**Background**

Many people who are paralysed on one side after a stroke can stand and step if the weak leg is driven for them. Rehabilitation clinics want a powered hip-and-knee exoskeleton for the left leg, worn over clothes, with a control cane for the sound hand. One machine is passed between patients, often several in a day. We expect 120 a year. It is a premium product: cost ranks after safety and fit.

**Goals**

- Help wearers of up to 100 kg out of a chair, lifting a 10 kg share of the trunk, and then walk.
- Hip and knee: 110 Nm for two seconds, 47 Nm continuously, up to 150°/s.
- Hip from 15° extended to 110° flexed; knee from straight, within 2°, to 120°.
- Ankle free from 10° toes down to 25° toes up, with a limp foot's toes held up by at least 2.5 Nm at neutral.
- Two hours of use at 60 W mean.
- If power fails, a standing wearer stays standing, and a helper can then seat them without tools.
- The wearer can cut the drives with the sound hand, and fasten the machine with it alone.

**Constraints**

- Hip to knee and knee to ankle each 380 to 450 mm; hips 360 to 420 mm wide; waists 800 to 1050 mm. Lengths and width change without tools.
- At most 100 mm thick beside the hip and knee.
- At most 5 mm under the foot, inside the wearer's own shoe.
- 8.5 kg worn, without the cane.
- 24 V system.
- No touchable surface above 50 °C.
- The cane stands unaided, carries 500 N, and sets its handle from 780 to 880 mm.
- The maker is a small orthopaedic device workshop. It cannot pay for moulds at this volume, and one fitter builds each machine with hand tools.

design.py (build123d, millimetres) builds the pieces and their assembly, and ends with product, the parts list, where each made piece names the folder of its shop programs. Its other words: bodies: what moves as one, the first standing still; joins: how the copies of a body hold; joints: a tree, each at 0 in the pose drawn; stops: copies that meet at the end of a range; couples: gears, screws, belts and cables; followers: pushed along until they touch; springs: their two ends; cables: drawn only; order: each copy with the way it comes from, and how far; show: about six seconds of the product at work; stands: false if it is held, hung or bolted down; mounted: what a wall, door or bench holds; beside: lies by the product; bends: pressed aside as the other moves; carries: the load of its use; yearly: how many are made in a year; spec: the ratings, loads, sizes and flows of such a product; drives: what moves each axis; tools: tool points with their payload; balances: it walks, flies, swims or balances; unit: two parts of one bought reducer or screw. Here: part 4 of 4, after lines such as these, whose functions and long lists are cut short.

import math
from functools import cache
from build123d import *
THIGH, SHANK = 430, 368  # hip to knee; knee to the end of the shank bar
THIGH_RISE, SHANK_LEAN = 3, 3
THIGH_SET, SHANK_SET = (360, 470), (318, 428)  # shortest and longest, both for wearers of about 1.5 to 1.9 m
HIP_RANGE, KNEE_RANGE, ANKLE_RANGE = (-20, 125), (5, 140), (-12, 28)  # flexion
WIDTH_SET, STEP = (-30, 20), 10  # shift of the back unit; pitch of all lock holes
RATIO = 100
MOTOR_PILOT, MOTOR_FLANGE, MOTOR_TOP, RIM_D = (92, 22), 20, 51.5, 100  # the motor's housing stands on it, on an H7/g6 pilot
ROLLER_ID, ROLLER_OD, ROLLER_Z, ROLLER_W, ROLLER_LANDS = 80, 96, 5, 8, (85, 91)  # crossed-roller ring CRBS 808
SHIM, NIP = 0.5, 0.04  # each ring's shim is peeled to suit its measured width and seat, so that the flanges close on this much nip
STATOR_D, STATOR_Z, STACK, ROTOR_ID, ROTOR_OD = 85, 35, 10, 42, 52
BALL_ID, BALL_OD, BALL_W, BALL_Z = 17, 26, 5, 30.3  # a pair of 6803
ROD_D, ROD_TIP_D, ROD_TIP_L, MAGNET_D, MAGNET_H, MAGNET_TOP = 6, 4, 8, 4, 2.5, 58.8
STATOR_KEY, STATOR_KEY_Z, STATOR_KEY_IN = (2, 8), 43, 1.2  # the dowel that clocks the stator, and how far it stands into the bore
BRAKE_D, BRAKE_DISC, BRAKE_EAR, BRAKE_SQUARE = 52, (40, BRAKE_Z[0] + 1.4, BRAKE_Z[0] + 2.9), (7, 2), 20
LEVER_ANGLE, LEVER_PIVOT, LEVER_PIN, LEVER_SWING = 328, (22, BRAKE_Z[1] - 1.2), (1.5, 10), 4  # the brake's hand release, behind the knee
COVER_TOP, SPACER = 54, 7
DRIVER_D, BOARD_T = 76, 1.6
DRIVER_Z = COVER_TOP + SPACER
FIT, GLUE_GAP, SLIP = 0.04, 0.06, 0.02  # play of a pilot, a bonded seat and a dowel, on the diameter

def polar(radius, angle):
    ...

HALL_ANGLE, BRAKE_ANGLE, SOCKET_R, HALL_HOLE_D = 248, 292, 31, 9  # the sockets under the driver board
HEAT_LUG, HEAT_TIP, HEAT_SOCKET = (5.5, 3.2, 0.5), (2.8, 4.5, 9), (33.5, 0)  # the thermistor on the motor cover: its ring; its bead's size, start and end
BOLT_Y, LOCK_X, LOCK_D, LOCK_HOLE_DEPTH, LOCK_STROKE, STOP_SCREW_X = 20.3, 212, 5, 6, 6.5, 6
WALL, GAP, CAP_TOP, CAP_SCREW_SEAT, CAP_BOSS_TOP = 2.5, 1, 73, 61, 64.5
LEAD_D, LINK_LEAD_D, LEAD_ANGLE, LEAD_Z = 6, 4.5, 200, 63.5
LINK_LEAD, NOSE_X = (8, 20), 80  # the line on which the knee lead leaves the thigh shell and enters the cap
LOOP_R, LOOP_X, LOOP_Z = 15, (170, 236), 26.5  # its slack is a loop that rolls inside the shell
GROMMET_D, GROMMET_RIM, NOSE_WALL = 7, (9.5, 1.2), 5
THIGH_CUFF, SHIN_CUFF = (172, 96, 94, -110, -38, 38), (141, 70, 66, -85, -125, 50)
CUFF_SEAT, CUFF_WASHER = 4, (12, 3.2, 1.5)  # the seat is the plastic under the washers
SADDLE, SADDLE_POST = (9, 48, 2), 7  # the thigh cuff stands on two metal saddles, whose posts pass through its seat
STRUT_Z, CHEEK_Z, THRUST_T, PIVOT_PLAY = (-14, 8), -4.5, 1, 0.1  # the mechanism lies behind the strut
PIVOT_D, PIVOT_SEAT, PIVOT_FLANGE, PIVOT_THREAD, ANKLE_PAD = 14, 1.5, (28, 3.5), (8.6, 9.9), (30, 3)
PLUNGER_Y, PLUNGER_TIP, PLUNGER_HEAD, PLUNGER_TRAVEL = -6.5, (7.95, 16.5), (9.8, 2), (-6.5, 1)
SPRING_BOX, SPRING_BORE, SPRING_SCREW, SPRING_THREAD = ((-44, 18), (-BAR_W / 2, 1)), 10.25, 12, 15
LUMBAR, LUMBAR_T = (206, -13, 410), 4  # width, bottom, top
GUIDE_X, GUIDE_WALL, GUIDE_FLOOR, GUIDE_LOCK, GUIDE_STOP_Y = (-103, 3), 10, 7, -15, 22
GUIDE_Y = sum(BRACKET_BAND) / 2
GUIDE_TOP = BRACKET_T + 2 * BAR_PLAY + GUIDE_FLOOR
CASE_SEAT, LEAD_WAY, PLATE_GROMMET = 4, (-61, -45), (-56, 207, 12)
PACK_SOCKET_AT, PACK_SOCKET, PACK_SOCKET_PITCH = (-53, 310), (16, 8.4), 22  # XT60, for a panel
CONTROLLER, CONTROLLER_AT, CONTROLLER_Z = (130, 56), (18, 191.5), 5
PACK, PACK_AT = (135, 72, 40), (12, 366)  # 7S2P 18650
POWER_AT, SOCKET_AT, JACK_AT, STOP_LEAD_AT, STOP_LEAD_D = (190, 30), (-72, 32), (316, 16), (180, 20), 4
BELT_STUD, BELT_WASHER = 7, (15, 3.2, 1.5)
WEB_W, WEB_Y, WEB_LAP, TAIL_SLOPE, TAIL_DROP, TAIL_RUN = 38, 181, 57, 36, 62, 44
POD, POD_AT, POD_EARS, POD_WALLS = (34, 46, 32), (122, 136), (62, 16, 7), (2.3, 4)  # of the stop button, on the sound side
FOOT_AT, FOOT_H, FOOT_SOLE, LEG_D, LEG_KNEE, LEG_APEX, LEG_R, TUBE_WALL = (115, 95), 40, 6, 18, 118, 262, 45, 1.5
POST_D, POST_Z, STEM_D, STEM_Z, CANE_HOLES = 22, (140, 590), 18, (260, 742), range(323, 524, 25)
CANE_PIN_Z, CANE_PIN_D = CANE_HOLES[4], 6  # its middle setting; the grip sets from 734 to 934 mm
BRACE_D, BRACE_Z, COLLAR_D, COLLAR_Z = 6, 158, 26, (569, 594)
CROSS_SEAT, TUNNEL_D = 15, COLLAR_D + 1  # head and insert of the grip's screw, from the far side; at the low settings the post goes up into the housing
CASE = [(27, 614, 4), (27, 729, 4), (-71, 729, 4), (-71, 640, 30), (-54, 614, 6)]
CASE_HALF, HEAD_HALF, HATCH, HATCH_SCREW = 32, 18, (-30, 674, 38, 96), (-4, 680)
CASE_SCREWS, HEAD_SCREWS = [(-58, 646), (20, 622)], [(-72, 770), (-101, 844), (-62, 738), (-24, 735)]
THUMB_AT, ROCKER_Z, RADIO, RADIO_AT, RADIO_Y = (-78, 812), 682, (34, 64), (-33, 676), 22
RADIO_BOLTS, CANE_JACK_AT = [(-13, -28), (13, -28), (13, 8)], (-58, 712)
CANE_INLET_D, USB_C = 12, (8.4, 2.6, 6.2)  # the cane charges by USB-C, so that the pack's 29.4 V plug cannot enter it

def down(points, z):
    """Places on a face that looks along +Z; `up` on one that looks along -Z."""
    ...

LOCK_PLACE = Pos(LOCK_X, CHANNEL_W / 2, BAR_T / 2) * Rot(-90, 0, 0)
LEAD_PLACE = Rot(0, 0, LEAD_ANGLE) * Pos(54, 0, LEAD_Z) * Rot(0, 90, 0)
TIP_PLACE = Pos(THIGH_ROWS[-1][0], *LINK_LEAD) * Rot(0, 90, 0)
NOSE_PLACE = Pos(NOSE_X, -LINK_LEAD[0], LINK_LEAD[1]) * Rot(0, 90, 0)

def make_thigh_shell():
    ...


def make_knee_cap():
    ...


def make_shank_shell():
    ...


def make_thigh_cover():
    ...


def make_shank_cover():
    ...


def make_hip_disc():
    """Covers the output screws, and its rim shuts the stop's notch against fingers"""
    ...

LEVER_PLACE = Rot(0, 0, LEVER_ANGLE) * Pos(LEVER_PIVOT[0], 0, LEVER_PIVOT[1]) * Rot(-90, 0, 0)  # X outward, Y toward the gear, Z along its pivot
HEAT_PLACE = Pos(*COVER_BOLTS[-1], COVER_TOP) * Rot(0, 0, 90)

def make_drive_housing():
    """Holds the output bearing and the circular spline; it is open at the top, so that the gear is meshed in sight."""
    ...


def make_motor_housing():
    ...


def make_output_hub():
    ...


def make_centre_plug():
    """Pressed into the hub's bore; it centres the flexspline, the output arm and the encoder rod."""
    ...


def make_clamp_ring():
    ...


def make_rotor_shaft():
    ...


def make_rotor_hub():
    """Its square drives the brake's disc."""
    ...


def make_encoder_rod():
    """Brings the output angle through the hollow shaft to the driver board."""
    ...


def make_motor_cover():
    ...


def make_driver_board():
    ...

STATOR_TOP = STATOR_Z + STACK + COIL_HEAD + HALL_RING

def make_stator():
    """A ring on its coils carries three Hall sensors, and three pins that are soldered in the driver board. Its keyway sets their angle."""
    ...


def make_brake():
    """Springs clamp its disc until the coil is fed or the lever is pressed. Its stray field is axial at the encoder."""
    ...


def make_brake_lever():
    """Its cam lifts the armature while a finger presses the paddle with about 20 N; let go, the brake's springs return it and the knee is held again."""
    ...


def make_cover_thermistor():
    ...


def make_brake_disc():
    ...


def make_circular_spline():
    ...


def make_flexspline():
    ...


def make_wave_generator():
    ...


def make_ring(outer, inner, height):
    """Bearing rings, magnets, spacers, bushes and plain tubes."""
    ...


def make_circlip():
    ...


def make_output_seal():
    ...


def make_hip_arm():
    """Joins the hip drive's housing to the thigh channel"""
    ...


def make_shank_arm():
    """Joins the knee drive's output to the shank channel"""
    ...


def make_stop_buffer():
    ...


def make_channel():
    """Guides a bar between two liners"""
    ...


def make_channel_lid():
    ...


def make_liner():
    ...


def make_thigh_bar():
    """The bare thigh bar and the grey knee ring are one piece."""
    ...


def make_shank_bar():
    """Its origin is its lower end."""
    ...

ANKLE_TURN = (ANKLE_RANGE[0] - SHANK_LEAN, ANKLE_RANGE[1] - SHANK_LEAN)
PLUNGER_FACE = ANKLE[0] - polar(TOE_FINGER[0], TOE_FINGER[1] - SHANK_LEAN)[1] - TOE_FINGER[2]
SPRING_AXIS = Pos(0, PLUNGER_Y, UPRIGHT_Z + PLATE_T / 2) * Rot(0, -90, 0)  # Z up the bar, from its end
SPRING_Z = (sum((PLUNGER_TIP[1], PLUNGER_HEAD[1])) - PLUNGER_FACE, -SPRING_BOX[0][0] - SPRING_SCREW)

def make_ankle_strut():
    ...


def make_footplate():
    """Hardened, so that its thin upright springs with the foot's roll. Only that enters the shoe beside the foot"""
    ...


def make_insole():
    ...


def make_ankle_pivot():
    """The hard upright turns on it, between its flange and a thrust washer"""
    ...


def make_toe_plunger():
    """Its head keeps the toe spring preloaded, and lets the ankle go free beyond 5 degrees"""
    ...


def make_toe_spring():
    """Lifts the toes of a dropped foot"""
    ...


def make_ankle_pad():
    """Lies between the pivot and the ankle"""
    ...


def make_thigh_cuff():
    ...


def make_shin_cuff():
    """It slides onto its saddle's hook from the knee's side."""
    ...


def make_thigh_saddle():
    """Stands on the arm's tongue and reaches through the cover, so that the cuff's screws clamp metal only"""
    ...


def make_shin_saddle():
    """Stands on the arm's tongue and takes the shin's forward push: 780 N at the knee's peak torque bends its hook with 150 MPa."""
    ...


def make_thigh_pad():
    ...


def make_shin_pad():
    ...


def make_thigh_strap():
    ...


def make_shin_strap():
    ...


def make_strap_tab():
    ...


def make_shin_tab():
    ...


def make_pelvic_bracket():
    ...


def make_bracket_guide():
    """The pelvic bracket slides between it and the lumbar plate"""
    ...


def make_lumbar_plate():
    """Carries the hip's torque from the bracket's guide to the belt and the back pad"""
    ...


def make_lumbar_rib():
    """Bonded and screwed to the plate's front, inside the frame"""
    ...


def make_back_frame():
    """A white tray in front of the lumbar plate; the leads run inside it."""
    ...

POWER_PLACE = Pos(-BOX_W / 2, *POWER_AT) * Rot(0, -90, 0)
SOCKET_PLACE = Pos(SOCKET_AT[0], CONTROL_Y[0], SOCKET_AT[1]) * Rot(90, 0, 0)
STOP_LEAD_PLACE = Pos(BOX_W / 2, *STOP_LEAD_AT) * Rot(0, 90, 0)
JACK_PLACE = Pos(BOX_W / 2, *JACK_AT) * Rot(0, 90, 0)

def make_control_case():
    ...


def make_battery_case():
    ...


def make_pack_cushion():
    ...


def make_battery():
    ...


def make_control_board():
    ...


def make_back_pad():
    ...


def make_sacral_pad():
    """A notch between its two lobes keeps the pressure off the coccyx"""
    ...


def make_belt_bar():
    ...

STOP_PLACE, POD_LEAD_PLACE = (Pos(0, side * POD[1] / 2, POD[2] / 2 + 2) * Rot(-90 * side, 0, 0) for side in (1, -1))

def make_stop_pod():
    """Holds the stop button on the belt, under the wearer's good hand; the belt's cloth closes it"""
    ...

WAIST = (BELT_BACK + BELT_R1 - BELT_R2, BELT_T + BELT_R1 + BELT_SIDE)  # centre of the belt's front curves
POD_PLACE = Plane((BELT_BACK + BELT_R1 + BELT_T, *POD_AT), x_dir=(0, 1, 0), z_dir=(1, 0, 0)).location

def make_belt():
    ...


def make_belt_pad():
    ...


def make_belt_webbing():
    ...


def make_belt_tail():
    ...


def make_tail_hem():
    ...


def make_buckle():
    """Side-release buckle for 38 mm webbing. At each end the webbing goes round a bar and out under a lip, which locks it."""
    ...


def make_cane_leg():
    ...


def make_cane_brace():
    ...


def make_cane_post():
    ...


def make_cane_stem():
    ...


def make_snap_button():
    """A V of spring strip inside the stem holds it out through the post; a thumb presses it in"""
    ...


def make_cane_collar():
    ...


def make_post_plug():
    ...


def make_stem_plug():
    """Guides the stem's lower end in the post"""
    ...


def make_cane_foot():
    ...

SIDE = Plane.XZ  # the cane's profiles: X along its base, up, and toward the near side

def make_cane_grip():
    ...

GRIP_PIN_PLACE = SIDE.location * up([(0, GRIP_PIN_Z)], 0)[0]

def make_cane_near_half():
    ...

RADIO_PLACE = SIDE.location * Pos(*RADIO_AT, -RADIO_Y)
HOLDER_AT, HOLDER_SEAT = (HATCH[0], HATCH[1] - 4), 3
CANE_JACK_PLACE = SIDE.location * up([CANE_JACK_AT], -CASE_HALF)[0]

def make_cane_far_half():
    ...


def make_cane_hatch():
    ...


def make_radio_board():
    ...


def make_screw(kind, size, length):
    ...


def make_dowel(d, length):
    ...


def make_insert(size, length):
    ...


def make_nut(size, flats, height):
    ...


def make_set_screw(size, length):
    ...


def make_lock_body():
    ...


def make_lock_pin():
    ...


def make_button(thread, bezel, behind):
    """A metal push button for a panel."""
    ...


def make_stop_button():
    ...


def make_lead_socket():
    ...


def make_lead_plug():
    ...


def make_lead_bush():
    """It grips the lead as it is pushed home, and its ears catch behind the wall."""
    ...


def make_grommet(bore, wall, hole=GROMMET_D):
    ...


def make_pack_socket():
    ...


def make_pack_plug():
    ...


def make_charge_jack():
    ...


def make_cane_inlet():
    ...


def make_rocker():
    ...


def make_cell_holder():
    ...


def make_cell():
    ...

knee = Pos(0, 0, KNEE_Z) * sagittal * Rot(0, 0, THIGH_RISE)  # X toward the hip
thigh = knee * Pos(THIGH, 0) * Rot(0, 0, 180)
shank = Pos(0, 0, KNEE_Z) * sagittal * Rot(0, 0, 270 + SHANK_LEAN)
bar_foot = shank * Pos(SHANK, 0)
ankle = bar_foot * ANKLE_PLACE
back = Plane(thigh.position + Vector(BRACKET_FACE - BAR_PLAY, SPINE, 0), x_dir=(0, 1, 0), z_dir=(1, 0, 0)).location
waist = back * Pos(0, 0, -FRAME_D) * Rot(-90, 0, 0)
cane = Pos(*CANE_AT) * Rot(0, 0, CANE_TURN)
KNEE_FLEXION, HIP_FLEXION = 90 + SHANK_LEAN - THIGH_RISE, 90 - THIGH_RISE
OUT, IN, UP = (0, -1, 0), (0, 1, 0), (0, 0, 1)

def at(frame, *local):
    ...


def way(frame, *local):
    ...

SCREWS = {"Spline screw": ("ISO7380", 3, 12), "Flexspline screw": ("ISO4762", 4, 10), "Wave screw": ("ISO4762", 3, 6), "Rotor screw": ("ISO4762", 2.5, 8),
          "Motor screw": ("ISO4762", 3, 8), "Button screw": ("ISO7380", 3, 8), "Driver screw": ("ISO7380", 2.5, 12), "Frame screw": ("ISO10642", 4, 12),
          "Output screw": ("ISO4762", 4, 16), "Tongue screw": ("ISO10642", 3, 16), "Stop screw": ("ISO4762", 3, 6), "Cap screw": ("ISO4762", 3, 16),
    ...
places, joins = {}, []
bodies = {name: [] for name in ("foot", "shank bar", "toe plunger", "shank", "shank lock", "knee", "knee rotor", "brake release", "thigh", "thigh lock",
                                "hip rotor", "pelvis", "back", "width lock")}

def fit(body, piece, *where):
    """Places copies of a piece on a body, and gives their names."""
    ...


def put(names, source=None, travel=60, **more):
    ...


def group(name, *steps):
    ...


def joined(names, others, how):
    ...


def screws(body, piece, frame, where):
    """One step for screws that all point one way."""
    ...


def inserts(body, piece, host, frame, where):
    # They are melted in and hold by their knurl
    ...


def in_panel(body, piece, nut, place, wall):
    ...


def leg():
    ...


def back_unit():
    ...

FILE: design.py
def control_cane():
    near, far, side = way(cane, 0, -1, 0), way(cane, 0, 1, 0), cane * SIDE.location
    post, stem, far_half, near_half, hatch = (fit("foot", "Cane " + piece, cane) for piece in ("post", "stem", "far half", "near half", "hatch"))
    legs = joined(fit("foot", "Cane leg", cane, cane * Rot(0, 0, 180)), post, "weld")  # TIG
    feet = [(-FOOT_AT[0], -FOOT_AT[1]), (FOOT_AT[0], -FOOT_AT[1]), FOOT_AT, (-FOOT_AT[0], FOOT_AT[1])]
    braces = [joined(joined(fit("foot", "Cane brace", cane * Rot(0, 0, math.degrees(math.atan2(y, x))) * Pos(0, 0, BRACE_Z)), post, "weld"), [legs[k // 2]],
                     "weld")[0] for k, (x, y) in enumerate(feet)]
    shoes = [joined(fit("foot", "Cane foot", cane * Pos(*xy)), [legs[k // 2]], "press")[0] for k, xy in enumerate(feet)]
    holder = side * Pos(*HOLDER_AT, HOLDER_SEAT)
    return [
        group("cane base", put(post), put(legs[:1], near, 30), put(legs[1:], far, 30), put(braces, (0, 0, -1), 30), put(shoes, (0, 0, -1), 40),
              put(joined(fit("foot", "Post plug", cane * Pos(0, 0, POST_Z[0])), post, "press"), (0, 0, -1), 20)),
        group("cane stem", put(stem), put(joined(fit("foot", "Snap button", cane * Pos(0, 0, CANE_PIN_Z)), stem, "snap"), (0, 0, -1), 175),
              put(joined(fit("foot", "Stem plug", cane * Pos(0, 0, STEM_Z[0])), stem, "press"), (0, 0, -1), 20),
              put(joined(fit("foot", "Cane collar", cane), post, "glue"), UP, 180)),
        group("cane far half", put(far_half), inserts("foot", "Insert", far_half, side, down(CASE_SCREWS + HEAD_SCREWS, 0)),
              *in_panel("foot", "Cane inlet", "Cane inlet nut", cane * CANE_JACK_PLACE, 2.2),
              inserts("foot", "Small insert", far_half, cane * RADIO_PLACE, down(RADIO_BOLTS, 0)),
              put(fit("foot", "Radio board", cane * RADIO_PLACE), near, 30),
              screws("foot", "Edge screw", cane * RADIO_PLACE, down(RADIO_BOLTS, BOARD_T)),
              put(joined(fit("foot", "Cell holder", holder), far_half, "glue"), near, 20),
              put(fit("foot", "Cane switch", cane * Plane((CASE[2][0], 0, ROCKER_Z), x_dir=(0, 0, 1), z_dir=(-1, 0, 0)).location), near, 12)),
        group("cane near half", put(near_half), inserts("foot", "Grip insert", near_half, cane, [GRIP_PIN_PLACE * Pos(0, 0, -CROSS_SEAT)]),
              *in_panel("foot", "Thumb button", "Thumb button nut", side * Pos(*THUMB_AT, HEAD_HALF), 2.2)),
        group("cane hatch", put(hatch), inserts("foot", "Insert", hatch, side, down([HATCH_SCREW], CASE_HALF - 2.2))),
        group("cane", put(["@cane base"]), put(["@cane stem"], UP, 345), put(fit("foot", "Cane grip", cane), UP, 50),
              put(["@cane far half"], far, 45), put(["@cane near half"], near, 45), screws("foot", "Case screw", side, down(CASE_SCREWS + HEAD_SCREWS, 5)),
              screws("foot", "Grip screw", cane, [GRIP_PIN_PLACE * Pos(0, 0, CROSS_SEAT)]),
              put(fit("foot", "Cane cell", holder * Pos(0, -32.5, 11.2) * Rot(-90, 0, 0)), near, 35),
              put(["@cane hatch"], way(side, -polar(1, 40)[0], 0, polar(1, 40)[1]), 35,
                  turn={"at": at(side, HATCH[0] + HATCH[2] / 2, 0, CASE_HALF), "axis": list(UP), "angle": 40}),
              screws("foot", "Short screw", side, down([HATCH_SCREW], CASE_HALF))),
        put(["@cane"], IN, 100)]


order = leg() + back_unit()
worn = len(bodies["foot"])
order += control_cane()


def copies(piece, shape):
    return [place * shape for place in places[piece]]


def screw(piece):
    return copies(piece, make_screw(*SCREWS[piece]))


if __name__ == "__main__":
    assembly = Compound(children=[
        *copies("Thigh shell", make_thigh_shell()),  # Thigh shell
        *copies("Thigh cover", make_thigh_cover()),  # Thigh cover
        *copies("Hip disc", make_hip_disc()),  # Hip disc
        *copies("Knee cap", make_knee_cap()),  # Knee cap
        *copies("Shank shell", make_shank_shell()),  # Shank shell
        *copies("Shank cover", make_shank_cover()),  # Shank cover
        *copies("Thigh cuff", make_thigh_cuff()),  # Thigh cuff
        *copies("Shin cuff", make_shin_cuff()),  # Shin cuff
        *copies("Back frame", make_back_frame()),  # Back frame
        *copies("Control case", make_control_case()),  # Control case
        *copies("Battery case", make_battery_case()),  # Battery case
        *copies("Stop pod", make_stop_pod()),  # Stop pod
        *copies("Cane near half", make_cane_near_half()),  # Cane near half
        *copies("Cane far half", make_cane_far_half()),  # Cane far half
        *copies("Cane hatch", make_cane_hatch()),  # Cane hatch
        *copies("Cane grip", make_cane_grip()),  # Cane grip
        *copies("Cane collar", make_cane_collar()),  # Cane collar
        *copies("Drive housing", make_drive_housing()),  # Drive housing
        *copies("Motor housing", make_motor_housing()),  # Motor housing
        *copies("Clamp ring", make_clamp_ring()),  # Clamp ring
        *copies("Rotor hub", make_rotor_hub()),  # Rotor hub
        *copies("Encoder rod", make_encoder_rod()),  # Encoder rod
        *copies("Motor cover", make_motor_cover()),  # Motor cover
        *copies("Channel", make_channel()),  # Channel
        *copies("Channel lid", make_channel_lid()),  # Channel lid
        *copies("Bracket guide", make_bracket_guide()),  # Bracket guide
        *copies("Thigh saddle", make_thigh_saddle()),  # Thigh saddle
        *copies("Shin saddle", make_shin_saddle()),  # Shin saddle
        *copies("Centre plug", make_centre_plug()),  # Centre plug
        *copies("Cane post", make_cane_post()),  # Cane post
        *copies("Cane stem", make_cane_stem()),  # Cane stem
        *copies("Cane brace", make_cane_brace()),  # Cane brace
        *copies("Output hub", make_output_hub()),  # Output hub
        *copies("Hip arm", make_hip_arm()),  # Hip arm
        *copies("Shank arm", make_shank_arm()),  # Shank arm
        *copies("Thigh bar", make_thigh_bar()),  # Thigh bar
        *copies("Shank bar", make_shank_bar()),  # Shank bar
        *copies("Pelvic bracket", make_pelvic_bracket()),  # Pelvic bracket
        *copies("Lumbar plate", make_lumbar_plate()),  # Lumbar plate
        *copies("Lumbar rib", make_lumbar_rib()),  # Lumbar rib
        *copies("Belt bar", make_belt_bar()),  # Belt bar
        *copies("Cane leg", make_cane_leg()),  # Cane leg
        *copies("Ankle strut", make_ankle_strut()),  # Ankle strut
        *copies("Footplate", make_footplate()),  # Footplate
        *copies("Rotor shaft", make_rotor_shaft()),  # Rotor shaft
        *copies("Ankle pivot", make_ankle_pivot()),  # Ankle pivot
        *copies("Toe plunger", make_toe_plunger()),  # Toe plunger
        *copies("Liner", make_liner()),  # Liner
        *copies("Stop buffer", make_stop_buffer()),  # Stop buffer
        *copies("Insole", make_insole()),  # Insole
        *copies("Ankle pad", make_ankle_pad()),  # Ankle pad
        *copies("Pack cushion", make_pack_cushion()),  # Pack cushion
        *copies("Thigh pad", make_thigh_pad()),  # Thigh pad
        *copies("Shin pad", make_shin_pad()),  # Shin pad
        *copies("Back pad", make_back_pad()),  # Back pad
        *copies("Sacral pad", make_sacral_pad()),  # Sacral pad
        *copies("Belt pad", make_belt_pad()),  # Belt pad
        *copies("Thigh strap", make_thigh_strap()),  # Thigh strap
        *copies("Shin strap", make_shin_strap()),  # Shin strap
        *copies("Belt", make_belt()),  # Belt
        *copies("Belt webbing", make_belt_webbing()),  # Belt webbing
        *copies("Belt tail", make_belt_tail()),  # Belt tail
        *copies("Tail hem", make_tail_hem()),  # Tail hem
        *copies("Strap tab", make_strap_tab()),  # Strap tab
        *copies("Shin tab", make_shin_tab()),  # Shin tab
        *copies("Driver board", make_driver_board()),  # Driver board
        *copies("Control board", make_control_board()),  # Control board
        *copies("Radio board", make_radio_board()),  # Radio board
        *copies("Motor stator", make_stator()),  # Motor stator
        *copies("Motor rotor", make_ring(ROTOR_OD, ROTOR_ID, STACK)),  # Motor rotor
        *copies("Circular spline", make_circular_spline()),  # Circular spline
        *copies("Flexspline", make_flexspline()),  # Flexspline
        *copies("Wave generator", make_wave_generator()),  # Wave generator
        *copies("Brake", make_brake()),  # Brake
        *copies("Brake disc", make_brake_disc()),  # Brake disc
        *copies("Brake lever", make_brake_lever()),  # Brake lever
        *copies("Cover thermistor", make_cover_thermistor()),  # Cover thermistor
        *copies("Output bearing outer ring", make_ring(ROLLER_OD, 88.1, ROLLER_W)),  # Output bearing outer ring
        *copies("Output bearing inner ring", make_ring(87.9, ROLLER_ID, ROLLER_W)),  # Output bearing inner ring
        *copies("Outer shim", make_ring(ROLLER_OD - 0.1, ROLLER_LANDS[1], SHIM)),  # Outer shim
        *copies("Inner shim", make_ring(ROLLER_LANDS[0], ROLLER_ID + 0.1, SHIM)),  # Inner shim
        *copies("Rotor bearing outer ring", make_ring(BALL_OD, 20.1, BALL_W)),  # Rotor bearing outer ring
        *copies("Rotor bearing inner ring", make_ring(19.9, BALL_ID, BALL_W)),  # Rotor bearing inner ring
        *copies("Circlip", make_circlip()),  # Circlip
        *copies("Output seal", make_output_seal()),  # Output seal
        *copies("Encoder magnet", make_ring(MAGNET_D, 0, MAGNET_H)),  # Encoder magnet
        *copies("Board spacer", make_ring(5, 2.7, SPACER)),  # Board spacer
        *copies("Output dowel", make_dowel(4, 12)),  # Output dowel
        *copies("Flange dowel", make_dowel(4, 12)),  # Flange dowel
        *copies("Tongue dowel", make_dowel(3, 12)),  # Tongue dowel
        *copies("Stator dowel", make_dowel(*STATOR_KEY)),  # Stator dowel
        *copies("Toe spring", make_toe_spring()),  # Toe spring
        *copies("Spring screw", make_set_screw(SPRING_SCREW, SPRING_SCREW)),  # Spring screw
        *copies("Thrust washer", make_ring(PIVOT_FLANGE[0], PIVOT_D + 0.2, THRUST_T)),  # Thrust washer
        *copies("Lock body", make_lock_body()),  # Lock body
        *copies("Lock pin", make_lock_pin()),  # Lock pin
        *copies("Insert", make_insert(3, 5)),  # Insert
        *copies("Small insert", make_insert(2.5, 4)),  # Small insert
        *copies("Grip insert", make_insert(4, 6)),  # Grip insert
        *copies("Control spacer", make_ring(6, 3.2, CONTROLLER_Z)),  # Control spacer
        *copies("Cuff washer", make_ring(*CUFF_WASHER)),  # Cuff washer
        *copies("Cuff spacer", make_ring(SADDLE_POST, CUFF_WASHER[1], CUFF_SEAT)),  # Cuff spacer
        *copies("Belt washer", make_ring(*BELT_WASHER)),  # Belt washer
        *copies("Battery", make_battery()),  # Battery
        *copies("Pack socket", make_pack_socket()),  # Pack socket
        *copies("Pack plug", make_pack_plug()),  # Pack plug
        *copies("Power button", make_button(19, 22, 30)),  # Power button
        *copies("Power button nut", make_nut(19, 22, 2.5)),  # Power button nut
        *copies("Stop button", make_stop_button()),  # Stop button
        *copies("Panel nut", make_nut(16, 19, 2.5)),  # Panel nut
        *copies("Lead socket", make_lead_socket()),  # Lead socket
        *copies("Lead plug", make_lead_plug()),  # Lead plug
        *copies("Lead bush", make_lead_bush()),  # Lead bush
        *copies("Nose bush", make_grommet(LINK_LEAD_D, NOSE_WALL)),  # Nose bush
        *copies("Tip grommet", make_grommet(LINK_LEAD_D + 0.5, WALL)),  # Tip grommet
        *copies("Stop lead bush", make_grommet(STOP_LEAD_D, POD_WALLS[0])),  # Stop lead bush
        *copies("Hall bush", make_ring(HALL_HOLE_D - GLUE_GAP, HALL_HOLE_D - 2, COVER_TOP - MOTOR_TOP + 1.5)),  # Hall bush
        *copies("Plate grommet", make_grommet(9, LUMBAR_T, PLATE_GROMMET[2])),  # Plate grommet
        *copies("Charge jack", make_charge_jack()),  # Charge jack
        *copies("Jack nut", make_nut(8, 11, 2.5)),  # Jack nut
        *copies("Cane inlet", make_cane_inlet()),  # Cane inlet
        *copies("Cane inlet nut", make_nut(CANE_INLET_D, 14, 2.5)),  # Cane inlet nut
        *copies("Buckle", make_buckle()),  # Buckle
        *copies("Cane foot", make_cane_foot()),  # Cane foot
        *copies("Post plug", make_post_plug()),  # Post plug
        *copies("Stem plug", make_stem_plug()),  # Stem plug
        *copies("Snap button", make_snap_button()),  # Snap button
        *copies("Thumb button", make_button(12, 16, 14)),  # Thumb button
        *copies("Thumb button nut", make_nut(12, 14, 2.5)),  # Thumb button nut
        *copies("Cane switch", make_rocker()),  # Cane switch
        *copies("Cane cell", make_cell()),  # Cane cell
        *copies("Cell holder", make_cell_holder()),  # Cell holder
        *screw("Spline screw"),  # Spline screw
        *screw("Flexspline screw"),  # Flexspline screw
        *screw("Wave screw"),  # Wave screw
        *screw("Rotor screw"),  # Rotor screw
        *screw("Motor screw"),  # Motor screw
        *screw("Button screw"),  # Button screw
        *screw("Driver screw"),  # Driver screw
        *screw("Frame screw"),  # Frame screw
        *screw("Output screw"),  # Output screw
        *screw("Tongue screw"),  # Tongue screw
        *screw("Stop screw"),  # Stop screw
        *screw("Cap screw"),  # Cap screw
        *screw("Edge screw"),  # Edge screw
        *screw("Thigh cover screw"),  # Thigh cover screw
        *screw("Shank cover screw"),  # Shank cover screw
        *screw("Thigh cuff screw"),  # Thigh cuff screw
        *screw("Shin cuff screw"),  # Shin cuff screw
        *screw("Strut screw"),  # Strut screw
        *screw("Pivot screw"),  # Pivot screw
        *screw("Guide screw"),  # Guide screw
        *screw("Rib screw"),  # Rib screw
        *screw("Case screw"),  # Case screw
        *screw("Short screw"),  # Short screw
        *screw("Grip screw"),  # Grip screw
        *screw("Board screw"),  # Board screw
        *screw("Belt screw"),  # Belt screw
        *screw("Brake screw"),  # Brake screw
    ])


def made(piece, material, finish, **more):
    return {piece: {"folder": piece.lower().replace(" ", "_"), "material": material, "finish": finish, **more}}


def bought(piece, name, finish=None, grams=None, **more):
    return {piece: {"bought": name, **({"finish": finish} if finish else {}), **({"grams": grams} if grams else {}), **more}}


def thread(male, d, pitch, z0, z1):
    return {"threads": [{"male": male, "d": d, "pitch": pitch, "from": [0, 0, z0], "to": [0, 0, z1]}]}


def lead(d, finish, *stations):
    """Stations: body, frame, point and direction in that frame."""
    return {"d": d, "finish": finish, "through": [[body, at(f, *p), way(f, *v)] for body, f, p, v in stations]}


AL, AL7, WHITE, ANODISED = "aluminium 6061-T6", "aluminium 7075-T6", "#f1f0ea paint", "aluminium"
MOTOR = "frameless brushless motor 85 x 10, 24 V, 0.08 Nm/A, 0.75 Nm rated, 1.6 Nm peak, with keyway, Hall sensors and winding thermistor"
BRAKE = "spring-applied holding brake 52 x 11, 0.9 Nm, 24 V 6 W, with hand-release lever, spring return"
REDUCER, ROLLER = "strain wave reducer set CSD-25-100-2A", "sealed crossed-roller bearing CRBS 808 (80 x 96 x 8)"
PLUNGER = "mini index plunger M8x0.75, pin 5, stroke 6.5, spring return"
PIECES = [
    *[made(p, "PA12", WHITE) for p in ("Thigh shell", "Thigh cover", "Hip disc", "Knee cap", "Shank shell", "Shank cover", "Thigh cuff", "Shin cuff",
                                       "Back frame", "Control case", "Battery case", "Stop pod", "Cane near half", "Cane far half", "Cane hatch")],
    made("Cane grip", "PA12", "#8e8e90 paint"), made("Cane collar", "PA12", "#77787a paint"),
    *[made(p, AL, ANODISED) for p in ("Drive housing", "Motor housing", "Clamp ring", "Rotor hub", "Encoder rod", "Motor cover", "Channel", "Channel lid",
                                      "Bracket guide", "Thigh saddle", "Centre plug", "Cane post", "Cane stem", "Cane brace")],
    *[made(p, AL7, ANODISED) for p in ("Output hub", "Hip arm", "Shank arm", "Thigh bar", "Shank bar", "Pelvic bracket", "Lumbar plate", "Lumbar rib",
                                       "Shin saddle")],
    made("Cane leg", "aluminium 6061-T4", ANODISED), made("Ankle strut", AL7, "#2f302c paint"), made("Footplate", "stainless steel 420", "#2f302c paint"),
    made("Belt bar", "stainless steel 304", "stainless steel"), made("Toe spring", "spring steel", "steel"), made("Ankle pivot", "phosphor bronze", "bronze"),
    made("Rotor shaft", "stainless steel 303", "stainless steel"), made("Toe plunger", "stainless steel 420", "stainless steel"),
    made("Liner", "acetal (POM)", "white plastic"), made("Stop buffer", "rubber NR", "black rubber"),
    *[made(p, "foam", "#1c1c1e fabric") for p in ("Insole", "Ankle pad", "Pack cushion")],
    *[made(p, "fabric", "#1c1c1e fabric") for p in ("Thigh pad", "Shin pad", "Back pad", "Sacral pad", "Belt pad")],  # three-dimensional spacer knit
    *[made(p, "fabric", "#18181a fabric") for p in ("Thigh strap", "Shin strap", "Belt", "Belt webbing", "Belt tail", "Tail hem")],
    *[made(p, "fabric", "#3a3a3e fabric") for p in ("Strap tab", "Shin tab")],
    *[made(p, "FR4", "green") for p in ("Driver board", "Control board", "Radio board")],
    bought("Motor stator", MOTOR, "copper", 280), bought("Motor rotor", MOTOR, "steel", 58),
    bought("Circular spline", REDUCER, "steel", 120), bought("Flexspline", REDUCER, "steel", 42), bought("Wave generator", REDUCER, "steel", 78),
    bought("Brake", BRAKE, "steel", 100), bought("Brake disc", BRAKE, "steel", 6), bought("Brake lever", BRAKE, "#c0281e paint", 10),
    bought("Cover thermistor", "NTC thermistor 10k in an M3 ring lug, with lead and plug", "steel", 0.3),
    bought("Outer shim", "laminated peel shim 96 x 91 x 0.5, leaves of 0.025", "steel", 2.8),
    bought("Inner shim", "laminated peel shim 85 x 80 x 0.5, leaves of 0.025", "steel", 2.5),
    bought("Output bearing outer ring", ROLLER, "steel", 64), bought("Output bearing inner ring", ROLLER, "steel", 58),
    bought("Rotor bearing outer ring", "BEARING 6803"), bought("Rotor bearing inner ring", "BEARING 6803"),
    bought("Circlip", "lugless spiral retaining ring for bore 26, 1.8 x 0.6", "blackened steel", 0.6, material="spring steel", flexible=True),
    bought("Output seal", "ORING 88x1.5"), bought("Encoder magnet", "NdFeB disc magnet 4 x 2.5, N35SH, diametrically magnetised", "steel", 0.24),
    bought("Board spacer", "nylon spacer 5 x 2.7 x 7", "white plastic", 0.11, material="PA6"),
    *[bought(p, f"hardened dowel pin ISO 8734 {size}", "steel", grams, material="bearing steel 100Cr6")
      for p, size, grams in (("Output dowel", "4 x 12", 1.2), ("Flange dowel", "4 x 12", 1.2), ("Tongue dowel", "3 x 12", 0.7), ("Stator dowel", "2 x 8", 0.2))],
    bought("Spring screw", "ISO4026 M12x12", "blackened steel"), bought("Thrust washer", "PTFE-faced bronze thrust washer 28 x 14.2 x 1", "bronze", 3.5),
    bought("Lock body", PLUNGER, "steel", 5, **thread(True, 8, 0.75, 0, -6)), bought("Lock pin", PLUNGER, "light grey plastic", 4),
    bought("Insert", "INSERT M3x5"), bought("Small insert", "INSERT M2.5x4"), bought("Grip insert", "INSERT M4x6"),
    bought("Control spacer", "nylon spacer 6 x 3.2 x 5", "white plastic", 0.1, material="PA6"),
    bought("Cuff spacer", "aluminium spacer 7 x 3.2 x 4", "aluminium", 0.3, material=AL),
    bought("Cuff washer", "wide washer 3.2 x 12 x 1.5", "steel", 1.2), bought("Belt washer", "wide washer 3.2 x 15 x 1.5", "steel", 2),
    bought("Pack socket", "XT60 panel socket, 30 A", "yellow plastic", 6), bought("Pack plug", "XT60 plug, 30 A", "yellow plastic", 4),
    bought("Battery", "lithium-ion battery pack 7S2P 24 V 6 Ah 144 Wh, 30 A, with protection board, thermistor and fused charge lead",
           "blue plastic", 820),
    bought("Power button", "latching metal push button switch 19 mm, 30 V 3 A", "stainless steel", 18, **thread(True, 19, 1, 0, -14)),
    bought("Power button nut", "panel nut M19x1", "steel", 2, **thread(False, 19, 1, 0, 2.5)),
    bought("Stop button", "emergency stop switch 16 mm, normally closed, 30 V 3 A", "red plastic", 20, **thread(True, 16, 1, 0, -10)),
    bought("Panel nut", "panel nut M16x1", "steel", 2, **thread(False, 16, 1, 0, 2.5)),
    bought("Lead socket", "keyed round panel socket, 2 x 20 A and 4 signal pins", "steel", 14, **thread(True, 16, 1, 0, -10)),
    bought("Lead plug", "keyed push-pull plug, 2 x 20 A and 4 signal pins", "light grey plastic", 16),
    bought("Lead bush", "split strain-relief bush for a 6 mm lead, oval hole 12 x 8", "#e4e2d8 rubber", 1, material="rubber"),
    bought("Nose bush", "split strain-relief bush for a 4.5 mm lead, hole 7", "#e4e2d8 rubber", 0.3, material="rubber"),
    bought("Tip grommet", "split grommet with a PTFE lining, bore 5, hole 7", "#e4e2d8 rubber", 0.2, material="rubber"),
    bought("Stop lead bush", "split strain-relief bush for a 4 mm lead, hole 7", "black rubber", 0.3, material="rubber"),
    bought("Hall bush", "split grommet sleeve, bore 7, hole 9", "black rubber", 0.1, material="rubber"),
    bought("Plate grommet", "split grommet, bore 9, hole 12", "black rubber", 0.6, material="rubber"),
    bought("Charge jack", "JACK 5.5x2.1"), bought("Jack nut", "panel nut M8x1", "steel", 0.5, **thread(False, 8, 1, 0, 2.5)),
    bought("Cane inlet", "USB-C panel socket M12x1, 5 V 3 A, two wires, with 5k1 CC resistors", "black plastic", 3, **thread(True, CANE_INLET_D, 1, 0, -8)),
    bought("Cane inlet nut", "panel nut M12x1", "steel", 1, **thread(False, CANE_INLET_D, 1, 0, 2.5)),
    bought("Buckle", "side-release buckle for 38 mm webbing, with a ladder lock at each end, 1100 N", "black plastic", 20),
    bought("Cane foot", "rubber ferrule for 18 mm tube", "#7d8a90 rubber", 20, material="rubber"),
    bought("Post plug", "ribbed end plug for 22 x 1.5 tube", "grey plastic", 2, material="LDPE"),
    bought("Stem plug", "ribbed glide plug for 18 x 1.5 tube", "grey plastic", 1.5, material="LDPE"),
    bought("Snap button", "snap button 6 mm on a V spring, for 18 x 1.5 tube", "stainless steel", 3, material="spring steel", flexible=True),
    bought("Thumb button", "metal push button switch 12 mm, 30 V 1 A", "stainless steel", 6, **thread(True, 12, 0.75, 0, -8)),
    bought("Thumb button nut", "panel nut M12x0.75", "steel", 1, **thread(False, 12, 0.75, 0, 2.5)),
    bought("Cane switch", "snap-in rocker switch 21 x 15, 30 V 3 A", "black plastic", 4), bought("Cane cell", "CELL 18650"),
    bought("Cell holder", "18650 cell holder with sprung contacts, 5 V charger, protection board and thermistor", "black plastic", 9),
    *[bought(p, "{} M{}x{}".format(*s), "blackened steel") for p, s in SCREWS.items()]]

# Supply: the pack gives 24 V (25.2 nominal), 30 A at most, through a 20 A fuse on the control board.
# Drive rail: 24 V, 18 A peak, through a relay and a soft-start transistor in series. The relay closes dry, and the transistor then ramps the rail up.
# The power button and the stop button feed both the coil and the transistor's gate, so either cuts both drives in two ways.
# The dropped relay lays 2.2 ohm across the rail, which empties it and damps the hip.
# Logic: 3.3 V from a step-down converter on each board. A buzzer warns of a low pack. The cane has its own 3.6 V cell and talks by radio.
# Charging: the pack at 29.4 V by a barrel jack, the cane at 5 V by USB-C; neither plug fits the other socket.
# Hip motor (8.4 A rated, 20 A peak): hip driver board, by three pins; Hall sensors and thermistor by a six-core lead. The joint's encoder chip sits under that board.
# Knee motor, sensors and encoder: likewise on the knee driver board, which also feeds the brake by a two-core lead: 24 V to lift it, 12 V (1.5 W) to keep it open.
# Without power, or with a lead pulled, the brake holds the knee and the wearer stays standing. The hip has none, so that the wearer can still bend.
# While the red paddle behind the knee is pressed the knee is free, damped like the hip, and the wearer can be lowered onto a seat.
# Heat: each board reads the thermistors of its winding, its bridge and the motor cover, which lies between the motor and the bare ring and bar.
# At 100, 90 and 44 C the buzzer warns and no new rise or walk begins; at 120, 105 and 48 C the leg only sits its wearer down, and rests.
# The main lead (2 x 1.5 mm2 and a CAN pair) runs from the socket to the hip board, and the knee lead (2 x 1 mm2 and a pair) on from there.
# On each board, the plugs that carry 24 V fit no signal socket.
# Both joints have the same board, so the knee's second pair of sockets and the hip's brake socket stay empty. The leads' plugs on the boards are not drawn
# The knee lead is gripped in the knee cap and runs straight into the thigh shell, where its loop rolls 55 mm over the thigh's settings.
ENTRY = LEAD_PLACE.position
INWARD = tuple(-v for v in polar(1, LEAD_ANGLE)) + (0,)
PLUG_Z, SOCKET_Z, LOOP_Y = DRIVER_Z + BOARD_T + 3, DRIVER_Z - 2.2, LINK_LEAD[0] - LOOP_R
CABLES = [
    lead(LEAD_D, "#d9d6c8 rubber", ("back", back * SOCKET_PLACE, (0, 0, 42), (0, 0, 1)), ("back", back, (-92, 76, 72), (-0.6, 0, 1)),
         ("back", back, (-150, 134, 110), (-1, 0.35, 0.1)),
         ("back", back, (-204, 106, 110), (-0.5, -0.6, -0.6)), ("thigh", thigh, (*polar(84, LEAD_ANGLE), LEAD_Z), INWARD),
         ("thigh", thigh, tuple(ENTRY), INWARD),
         ("thigh", thigh, (*polar(36, LEAD_ANGLE), PLUG_Z + 0.4), INWARD)),
    lead(LINK_LEAD_D, "#d9d6c8 rubber", ("thigh", thigh, (32, 0, PLUG_Z), (1, 0, 0)), ("thigh", thigh, (50, 0, 62), (1, 0, -0.35)),
         ("thigh", thigh, (82, 3, 42), (1, 0.1, -0.55)), ("thigh", thigh, (135, LINK_LEAD[0], LOOP_Z + 1.5), (1, 0, -0.06)),
         *[("thigh", thigh, (x, LINK_LEAD[0], LOOP_Z), (1, 0, 0)) for x in (LOOP_X[1] - 16, LOOP_X[1])],
         ("thigh", thigh, (LOOP_X[1] + LOOP_R, LOOP_Y, LOOP_Z - 1), (0, -1, -0.1)),
         *[("thigh", thigh, (x, LOOP_Y - LOOP_R, z), (-1, 0, 0)) for x, z in ((LOOP_X[1], LOOP_Z - 2.5), (LOOP_X[0], LINK_LEAD[1]))],
         ("thigh", thigh, (LOOP_X[0] - LOOP_R, LOOP_Y, LINK_LEAD[1]), (0, 1, 0)), ("thigh", thigh, (LOOP_X[0], *LINK_LEAD), (1, 0, 0)),
         *[("thigh", thigh * TIP_PLACE, (0, 0, z), (0, 0, 1)) for z in (-6, 2)], *[("knee", knee * NOSE_PLACE, (0, 0, z), (0, 0, -1)) for z in (2, -6.5)],
         ("knee", knee, (60, -4, 38), (-0.1, 0.15, 1)), ("knee", knee, (52, 0, 59.5), (-0.8, 0, 0.6)), ("knee", knee, (32, 0, PLUG_Z), (-1, 0, 0))),
    *[lead(1.5, "grey rubber", (body, f * Rot(0, 0, HALL_ANGLE), (39, 0, STATOR_TOP), (0, 0, 1)), (body, f * Rot(0, 0, HALL_ANGLE), (39, 0, SOCKET_Z - 5), (0, 0, 1)),
           (body, f * Rot(0, 0, HALL_ANGLE), (SOCKET_R + 2.5, 0, SOCKET_Z), (-1, 0, 0))) for body, f in (("thigh", thigh), ("knee", knee))],
    lead(1.5, "blue rubber", *[("knee", knee * Rot(0, 0, angle), (radius, 0, z), heading) for angle, radius, z, heading in (
        (305, BRAKE_D / 2, COVER_TOP + 1.5, (1, 0, 0)), (305, 36, COVER_TOP + 2, (1, 0, 0.1)), (298, 41, SOCKET_Z - 1, (0, -1, 0.2)),
        (BRAKE_ANGLE, SOCKET_R + 2.5, SOCKET_Z, (-1, 0, 0)))]),
    *[lead(1.2, "black rubber", (body, f * HEAT_PLACE, (HEAT_TIP[2], 0, HEAT_TIP[0] / 2), (1, 0, 0)),
           (body, f * Pos(HEAT_SOCKET), (2.5, 0, SOCKET_Z), (-1, 0, 0))) for body, f in (("thigh", thigh), ("knee", knee))],
    *[lead(3, colour, ("back", back, (PACK_SOCKET_AT[0] + x + 10, PACK_AT[1] - PACK[1] / 2, 25), (-0.3, -1, 0)),
           ("back", back * Pos(PACK_SOCKET_AT), (x, 0, 16), (0, 0, -1))) for x, colour in ((3.6, "red rubber"), (-3.6, "black rubber"))],
    *[lead(3, colour, ("back", back * Pos(PACK_SOCKET_AT), (2 * x, -PACK_SOCKET[1] / 2, -7), (0, -1, 0)),
           *[("back", back, (PLATE_GROMMET[0] + x, y, z), (0, -1, 0)) for y, z in ((272, -7), (236, -7), (PLATE_GROMMET[1] + 10, -12.5))],
           ("back", back, (PLATE_GROMMET[0] + x, PLATE_GROMMET[1], -2), (0, 0, 1)), ("back", back, (PLATE_GROMMET[0] - x, 194 + x, 12), (0, -1, 0)),
           ("back", back, (-36, 182.5 + 1.4 * x, 10), (1, 0, 0))) for x, colour in ((-1.8, "red rubber"), (1.8, "black rubber"))],
    lead(STOP_LEAD_D, "black rubber", ("back", waist * POD_PLACE * STOP_PLACE, (0, 0, -28), (0, 0, -1)),
         ("back", waist * POD_PLACE * POD_LEAD_PLACE, (0, 0, 3), (0, 0, 1)), ("back", waist, (172, 100, 94), (-0.3, -1, 0)),
         ("back", waist, (160, 62, 112), (-0.3, -1, 0.8)), ("back", waist, (140, 24, 150), (-0.5, -1, 0.8)),
         *[("back", back * STOP_LEAD_PLACE, (0, 0, z), (0, 0, -1)) for z in (6, -6)], ("back", back, (64, 173, 28), (-1, -0.2, 0)),
         ("back", back, (49, 169.5, 13), (0, 0, -1))),
    lead(2.5, "black rubber", ("back", back * POWER_PLACE, (0, 0, -30), (0, 0, -1)), ("back", back, (-58, 196, 22), (0.6, 0.4, -0.7)),
         ("back", back, (-44, 198, 12), (1, 0, -0.3))),
    lead(5, "black rubber", ("back", back * SOCKET_PLACE, (0, 0, -12), (0, 0, -1)), ("back", back, (-52, 178, 34), (1, -0.2, 0)),
         ("back", back, (-12, 171, 34), (1, 0, -0.2)),
         ("back", back, (7, 170.5, 14), (0, 0, -1))),
    lead(2.5, "black rubber", ("back", back * JACK_PLACE, (0, 0, -13), (0, 0, -1)), ("back", back, (70, PACK_AT[1] - PACK[1] / 2, 16), (0, 1, 0))),
    lead(2, "black rubber", ("foot", cane * SIDE.location, (*THUMB_AT, HEAD_HALF - 14), (0, 0, -1)), ("foot", cane, (-76, 9, 796), (0.4, 0, -1)),
         ("foot", cane, (-65, 8, 770), (0, 0, -1)), ("foot", cane, (-60, 8, 746.5), (1, 0, -1)),
         ("foot", cane, (-52, 9, 728), (0.1, 0, -1)), ("foot", cane, (-46, 18, 680), (0, 0.7, -1))),
    lead(1.5, "red rubber", ("foot", cane, (HOLDER_AT[0] - 10.5, -8, HOLDER_AT[1] + 35), (-1, 0, 0)), ("foot", cane, (-51, -3, 698), (0, 0.3, -1)),
         ("foot", cane, (-60, 0, ROCKER_Z + 4), (-1, 0, 0))),
    lead(2, "black rubber", ("foot", cane * CANE_JACK_PLACE, (0, 0, -13), (0, 0, -1)), ("foot", cane, (-56, 0, 716), (0.2, -1, 0.1)),
         ("foot", cane, (HOLDER_AT[0] - 10.5, -4, HOLDER_AT[1] + 42), (1, 0, 0))),
    lead(1.5, "red rubber", ("foot", cane, (-60, 0, ROCKER_Z - 4), (1, 0, 0)), ("foot", cane, (-45, 20, 664), (0, 1, 0))),
    lead(1.5, "black rubber", ("foot", cane, (HOLDER_AT[0] - 10.5, -8, HOLDER_AT[1] - 35), (-1, 0, 0)), ("foot", cane, (-48, 2, 644), (0, 1, 0.8)),
         ("foot", cane, (-45, 20, 661), (0, 1, 0)))]


def hinge(name, on, moves, frame, **more):
    return {"name": name, "type": "hinge", "on": on, "moves": moves, "at": at(frame, 0, 0, 0), "axis": list(OUT), **more}


def setting(name, on, moves, axis, limits, pin_on, pin, place, holds):
    """A length that is set by hand, once its lock pin is pulled."""
    return [{"name": pin, "type": "slide", "on": pin_on, "moves": pin, "at": at(place, 0, 0, 0), "axis": way(place, 0, 0, 1), "range": [0, LOCK_STROKE],
             "holds_by": holds[0]},
            {"name": name, "type": "slide", "on": on, "moves": moves, "at": at(place, 0, 0, -12), "axis": axis, "range": list(limits),
             "after": {pin: LOCK_STROKE}, "holds_by": holds[1]}]


def pose(ankle_flexion, knee_flexion, hip_flexion, seconds):
    return {"move": {"ankle": ankle_flexion - SHANK_LEAN, "knee": KNEE_FLEXION - knee_flexion, "hip": hip_flexion - HIP_FLEXION}, "seconds": seconds}


THIGH_TRAVEL, SHANK_TRAVEL = [v - THIGH for v in THIGH_SET], [v - SHANK for v in SHANK_SET]
KNEE_TURN, HIP_TURN = [KNEE_FLEXION - v for v in KNEE_RANGE[::-1]], [v - HIP_FLEXION for v in HIP_RANGE]
# At the joint. The motor gives 52 and 112 N m through 100 : 1 at 70 %; the gear's own ratings are a little lower, and hold. 2500 rpm at the motor.
# Rising from a chair takes two seconds of the peak rating: 89 N m at the knee to hold the load, and 13 N m to speed it up.
RATED, PEAK, SPEED = 47, 110, 150

product = {
    "name": "One-sided hip and knee exoskeleton with control cane",
    "yearly": 120,
    "pieces": {name: piece for entry in PIECES for name, piece in entry.items()},
    "bodies": bodies,
    "joins": joins,

    "joints": [
        hinge("ankle", "foot", "shank bar", ankle, range=list(ANKLE_TURN), holds_by="load"),  # the wearer's foot moves it
        {"name": "toe plunger", "type": "slide", "on": "shank bar", "moves": "toe plunger", "at": at(bar_foot * SPRING_AXIS, 0, 0, 10 - PLUNGER_FACE),
         "axis": way(shank, 1, 0, 0), "range": list(PLUNGER_TRAVEL)},
        *setting("shank length", "shank bar", "shank", way(shank, -1, 0, 0), SHANK_TRAVEL, "shank", "shank lock", shank * LOCK_PLACE,
                 (["Lock body-1", "Lock pin-1"], ["Lock pin-1", "Shank bar-1"]))[::-1],
        hinge("knee", "shank", "knee", knee, range=KNEE_TURN),
        hinge("knee rotor", "knee", "knee rotor", knee),
        hinge("brake release", "knee", "brake release", knee * LEVER_PLACE, axis=way(knee * LEVER_PLACE, 0, 0, 1), range=[0, LEVER_SWING],
              holds_by=["Brake-1", "Brake lever-1"]),
        *setting("thigh length", "knee", "thigh", way(knee, 1, 0, 0), THIGH_TRAVEL, "thigh", "thigh lock", thigh * LOCK_PLACE,
                 (["Lock body-2", "Lock pin-2"], ["Lock pin-2", "Thigh bar-1"]))[::-1],
        hinge("hip", "thigh", "pelvis", thigh, range=HIP_TURN),
        hinge("hip rotor", "thigh", "hip rotor", thigh),
        *setting("hip width", "pelvis", "back", list(IN), WIDTH_SET, "back", "width lock", back * Pos(GUIDE_LOCK, GUIDE_Y, GUIDE_TOP),
                 (["Lock body-3", "Lock pin-3"], ["Lock pin-3", "Pelvic bracket-1"]))[::-1]],
    "stops": [*[{"joint": "ankle", "at": v, "between": ["Ankle strut-1", "Footplate-1"]} for v in ANKLE_TURN],
              {"joint": "toe plunger", "at": PLUNGER_TRAVEL[1], "between": ["Toe plunger-1", "Ankle strut-1"]},
              *[{"joint": "shank length", "at": v, "between": ["Stop screw-1", "Channel-2"]} for v in SHANK_TRAVEL],
              *[{"joint": "thigh length", "at": v, "between": ["Stop screw-2", "Channel-1"]} for v in THIGH_TRAVEL],
              *[{"joint": "hip width", "at": v, "between": ["Stop screw-3", "Bracket guide-1"]} for v in WIDTH_SET],
              *[{"joint": "knee", "at": v, "between": ["Thigh bar-1", "Shank arm-1"]} for v in KNEE_TURN],
              *[{"joint": "hip", "at": v, "between": ["Hip arm-1", "Pelvic bracket-1"]} for v in HIP_TURN]],
    "bends": [[f"Stop buffer-{k}", lug] for k, lug in ((1, "Thigh bar-1"), (2, "Thigh bar-1"), (3, "Hip arm-1"), (4, "Hip arm-1"))],
    "followers": [{"joint": "toe plunger", "between": ["Toe plunger-1", "Footplate-1"], "toward": 1}],
    "springs": [{"copy": "Toe spring-1", "from": ["toe plunger", at(bar_foot * SPRING_AXIS, 0, 0, SPRING_Z[0])],
                 "to": ["shank bar", at(bar_foot * SPRING_AXIS, 0, 0, SPRING_Z[1])]}],
    "couples": [{"follows": "hip rotor", "drive": "hip", "ratio": -RATIO, "between": ["Wave generator-1", "Flexspline-1"], "unit": True},
                {"follows": "knee rotor", "drive": "knee", "ratio": RATIO, "between": ["Wave generator-2", "Flexspline-2"], "unit": True}],
    "drives": [{"joint": joint, "by": [f"Motor stator-{k}", f"Motor rotor-{k}"], "rated": RATED, "peak": PEAK, "speed": SPEED, "brake": joint == "knee"}
               for k, joint in ((1, "hip"), (2, "knee"))],
    "tools": [{"on": "Belt-1", "at": at(waist, 0, WAIST[1] - 30, WEB_Y - 30), "payload_kg": 10}],  # the share of the trunk that the leg lifts
    "cables": CABLES,
    "order": order,
    "show": [pose(16, 100, 116, 0.9), pose(14, 54, 70, 0.9), pose(3, 7, 4, 0.8), pose(-8, 12, 22, 0.6), pose(14, 8, -10, 1), pose(14, 54, 70, 0.9),
             pose(SHANK_LEAN, KNEE_FLEXION, HIP_FLEXION, 0.9)],
    "balances": True,
    "stands": False,
    "mounted": ["Footplate-1"],  # it lies in the wearer's shoe; cuffs and belt hold the rest to the body
    "beside": bodies["foot"][worn:],
    # The cane takes half of the heaviest wearer and the footplate all; each cuff passes its joint's peak torque to the leg.
    "carries": [{"on": ["Cane grip-1"], "newtons": 500}, {"on": ["Footplate-1"], "newtons": 1000},
                *[{"on": [name], "newtons": round(1000 * PEAK / sizes[0], -1), "way": way(frame, 0, side, 0)}
                  for name, sizes, frame, side in (("Thigh cuff-1", THIGH_CUFF, thigh, -1), ("Shin cuff-1", SHIN_CUFF, shank, -1))]],
    "spec": {"grams": 8500, "volts": 24, "watts": 60, "run_hours": 2,
             "loads": [{"joint": "knee", "newton_metres": PEAK}, {"joint": "hip", "newton_metres": PEAK}]},
}
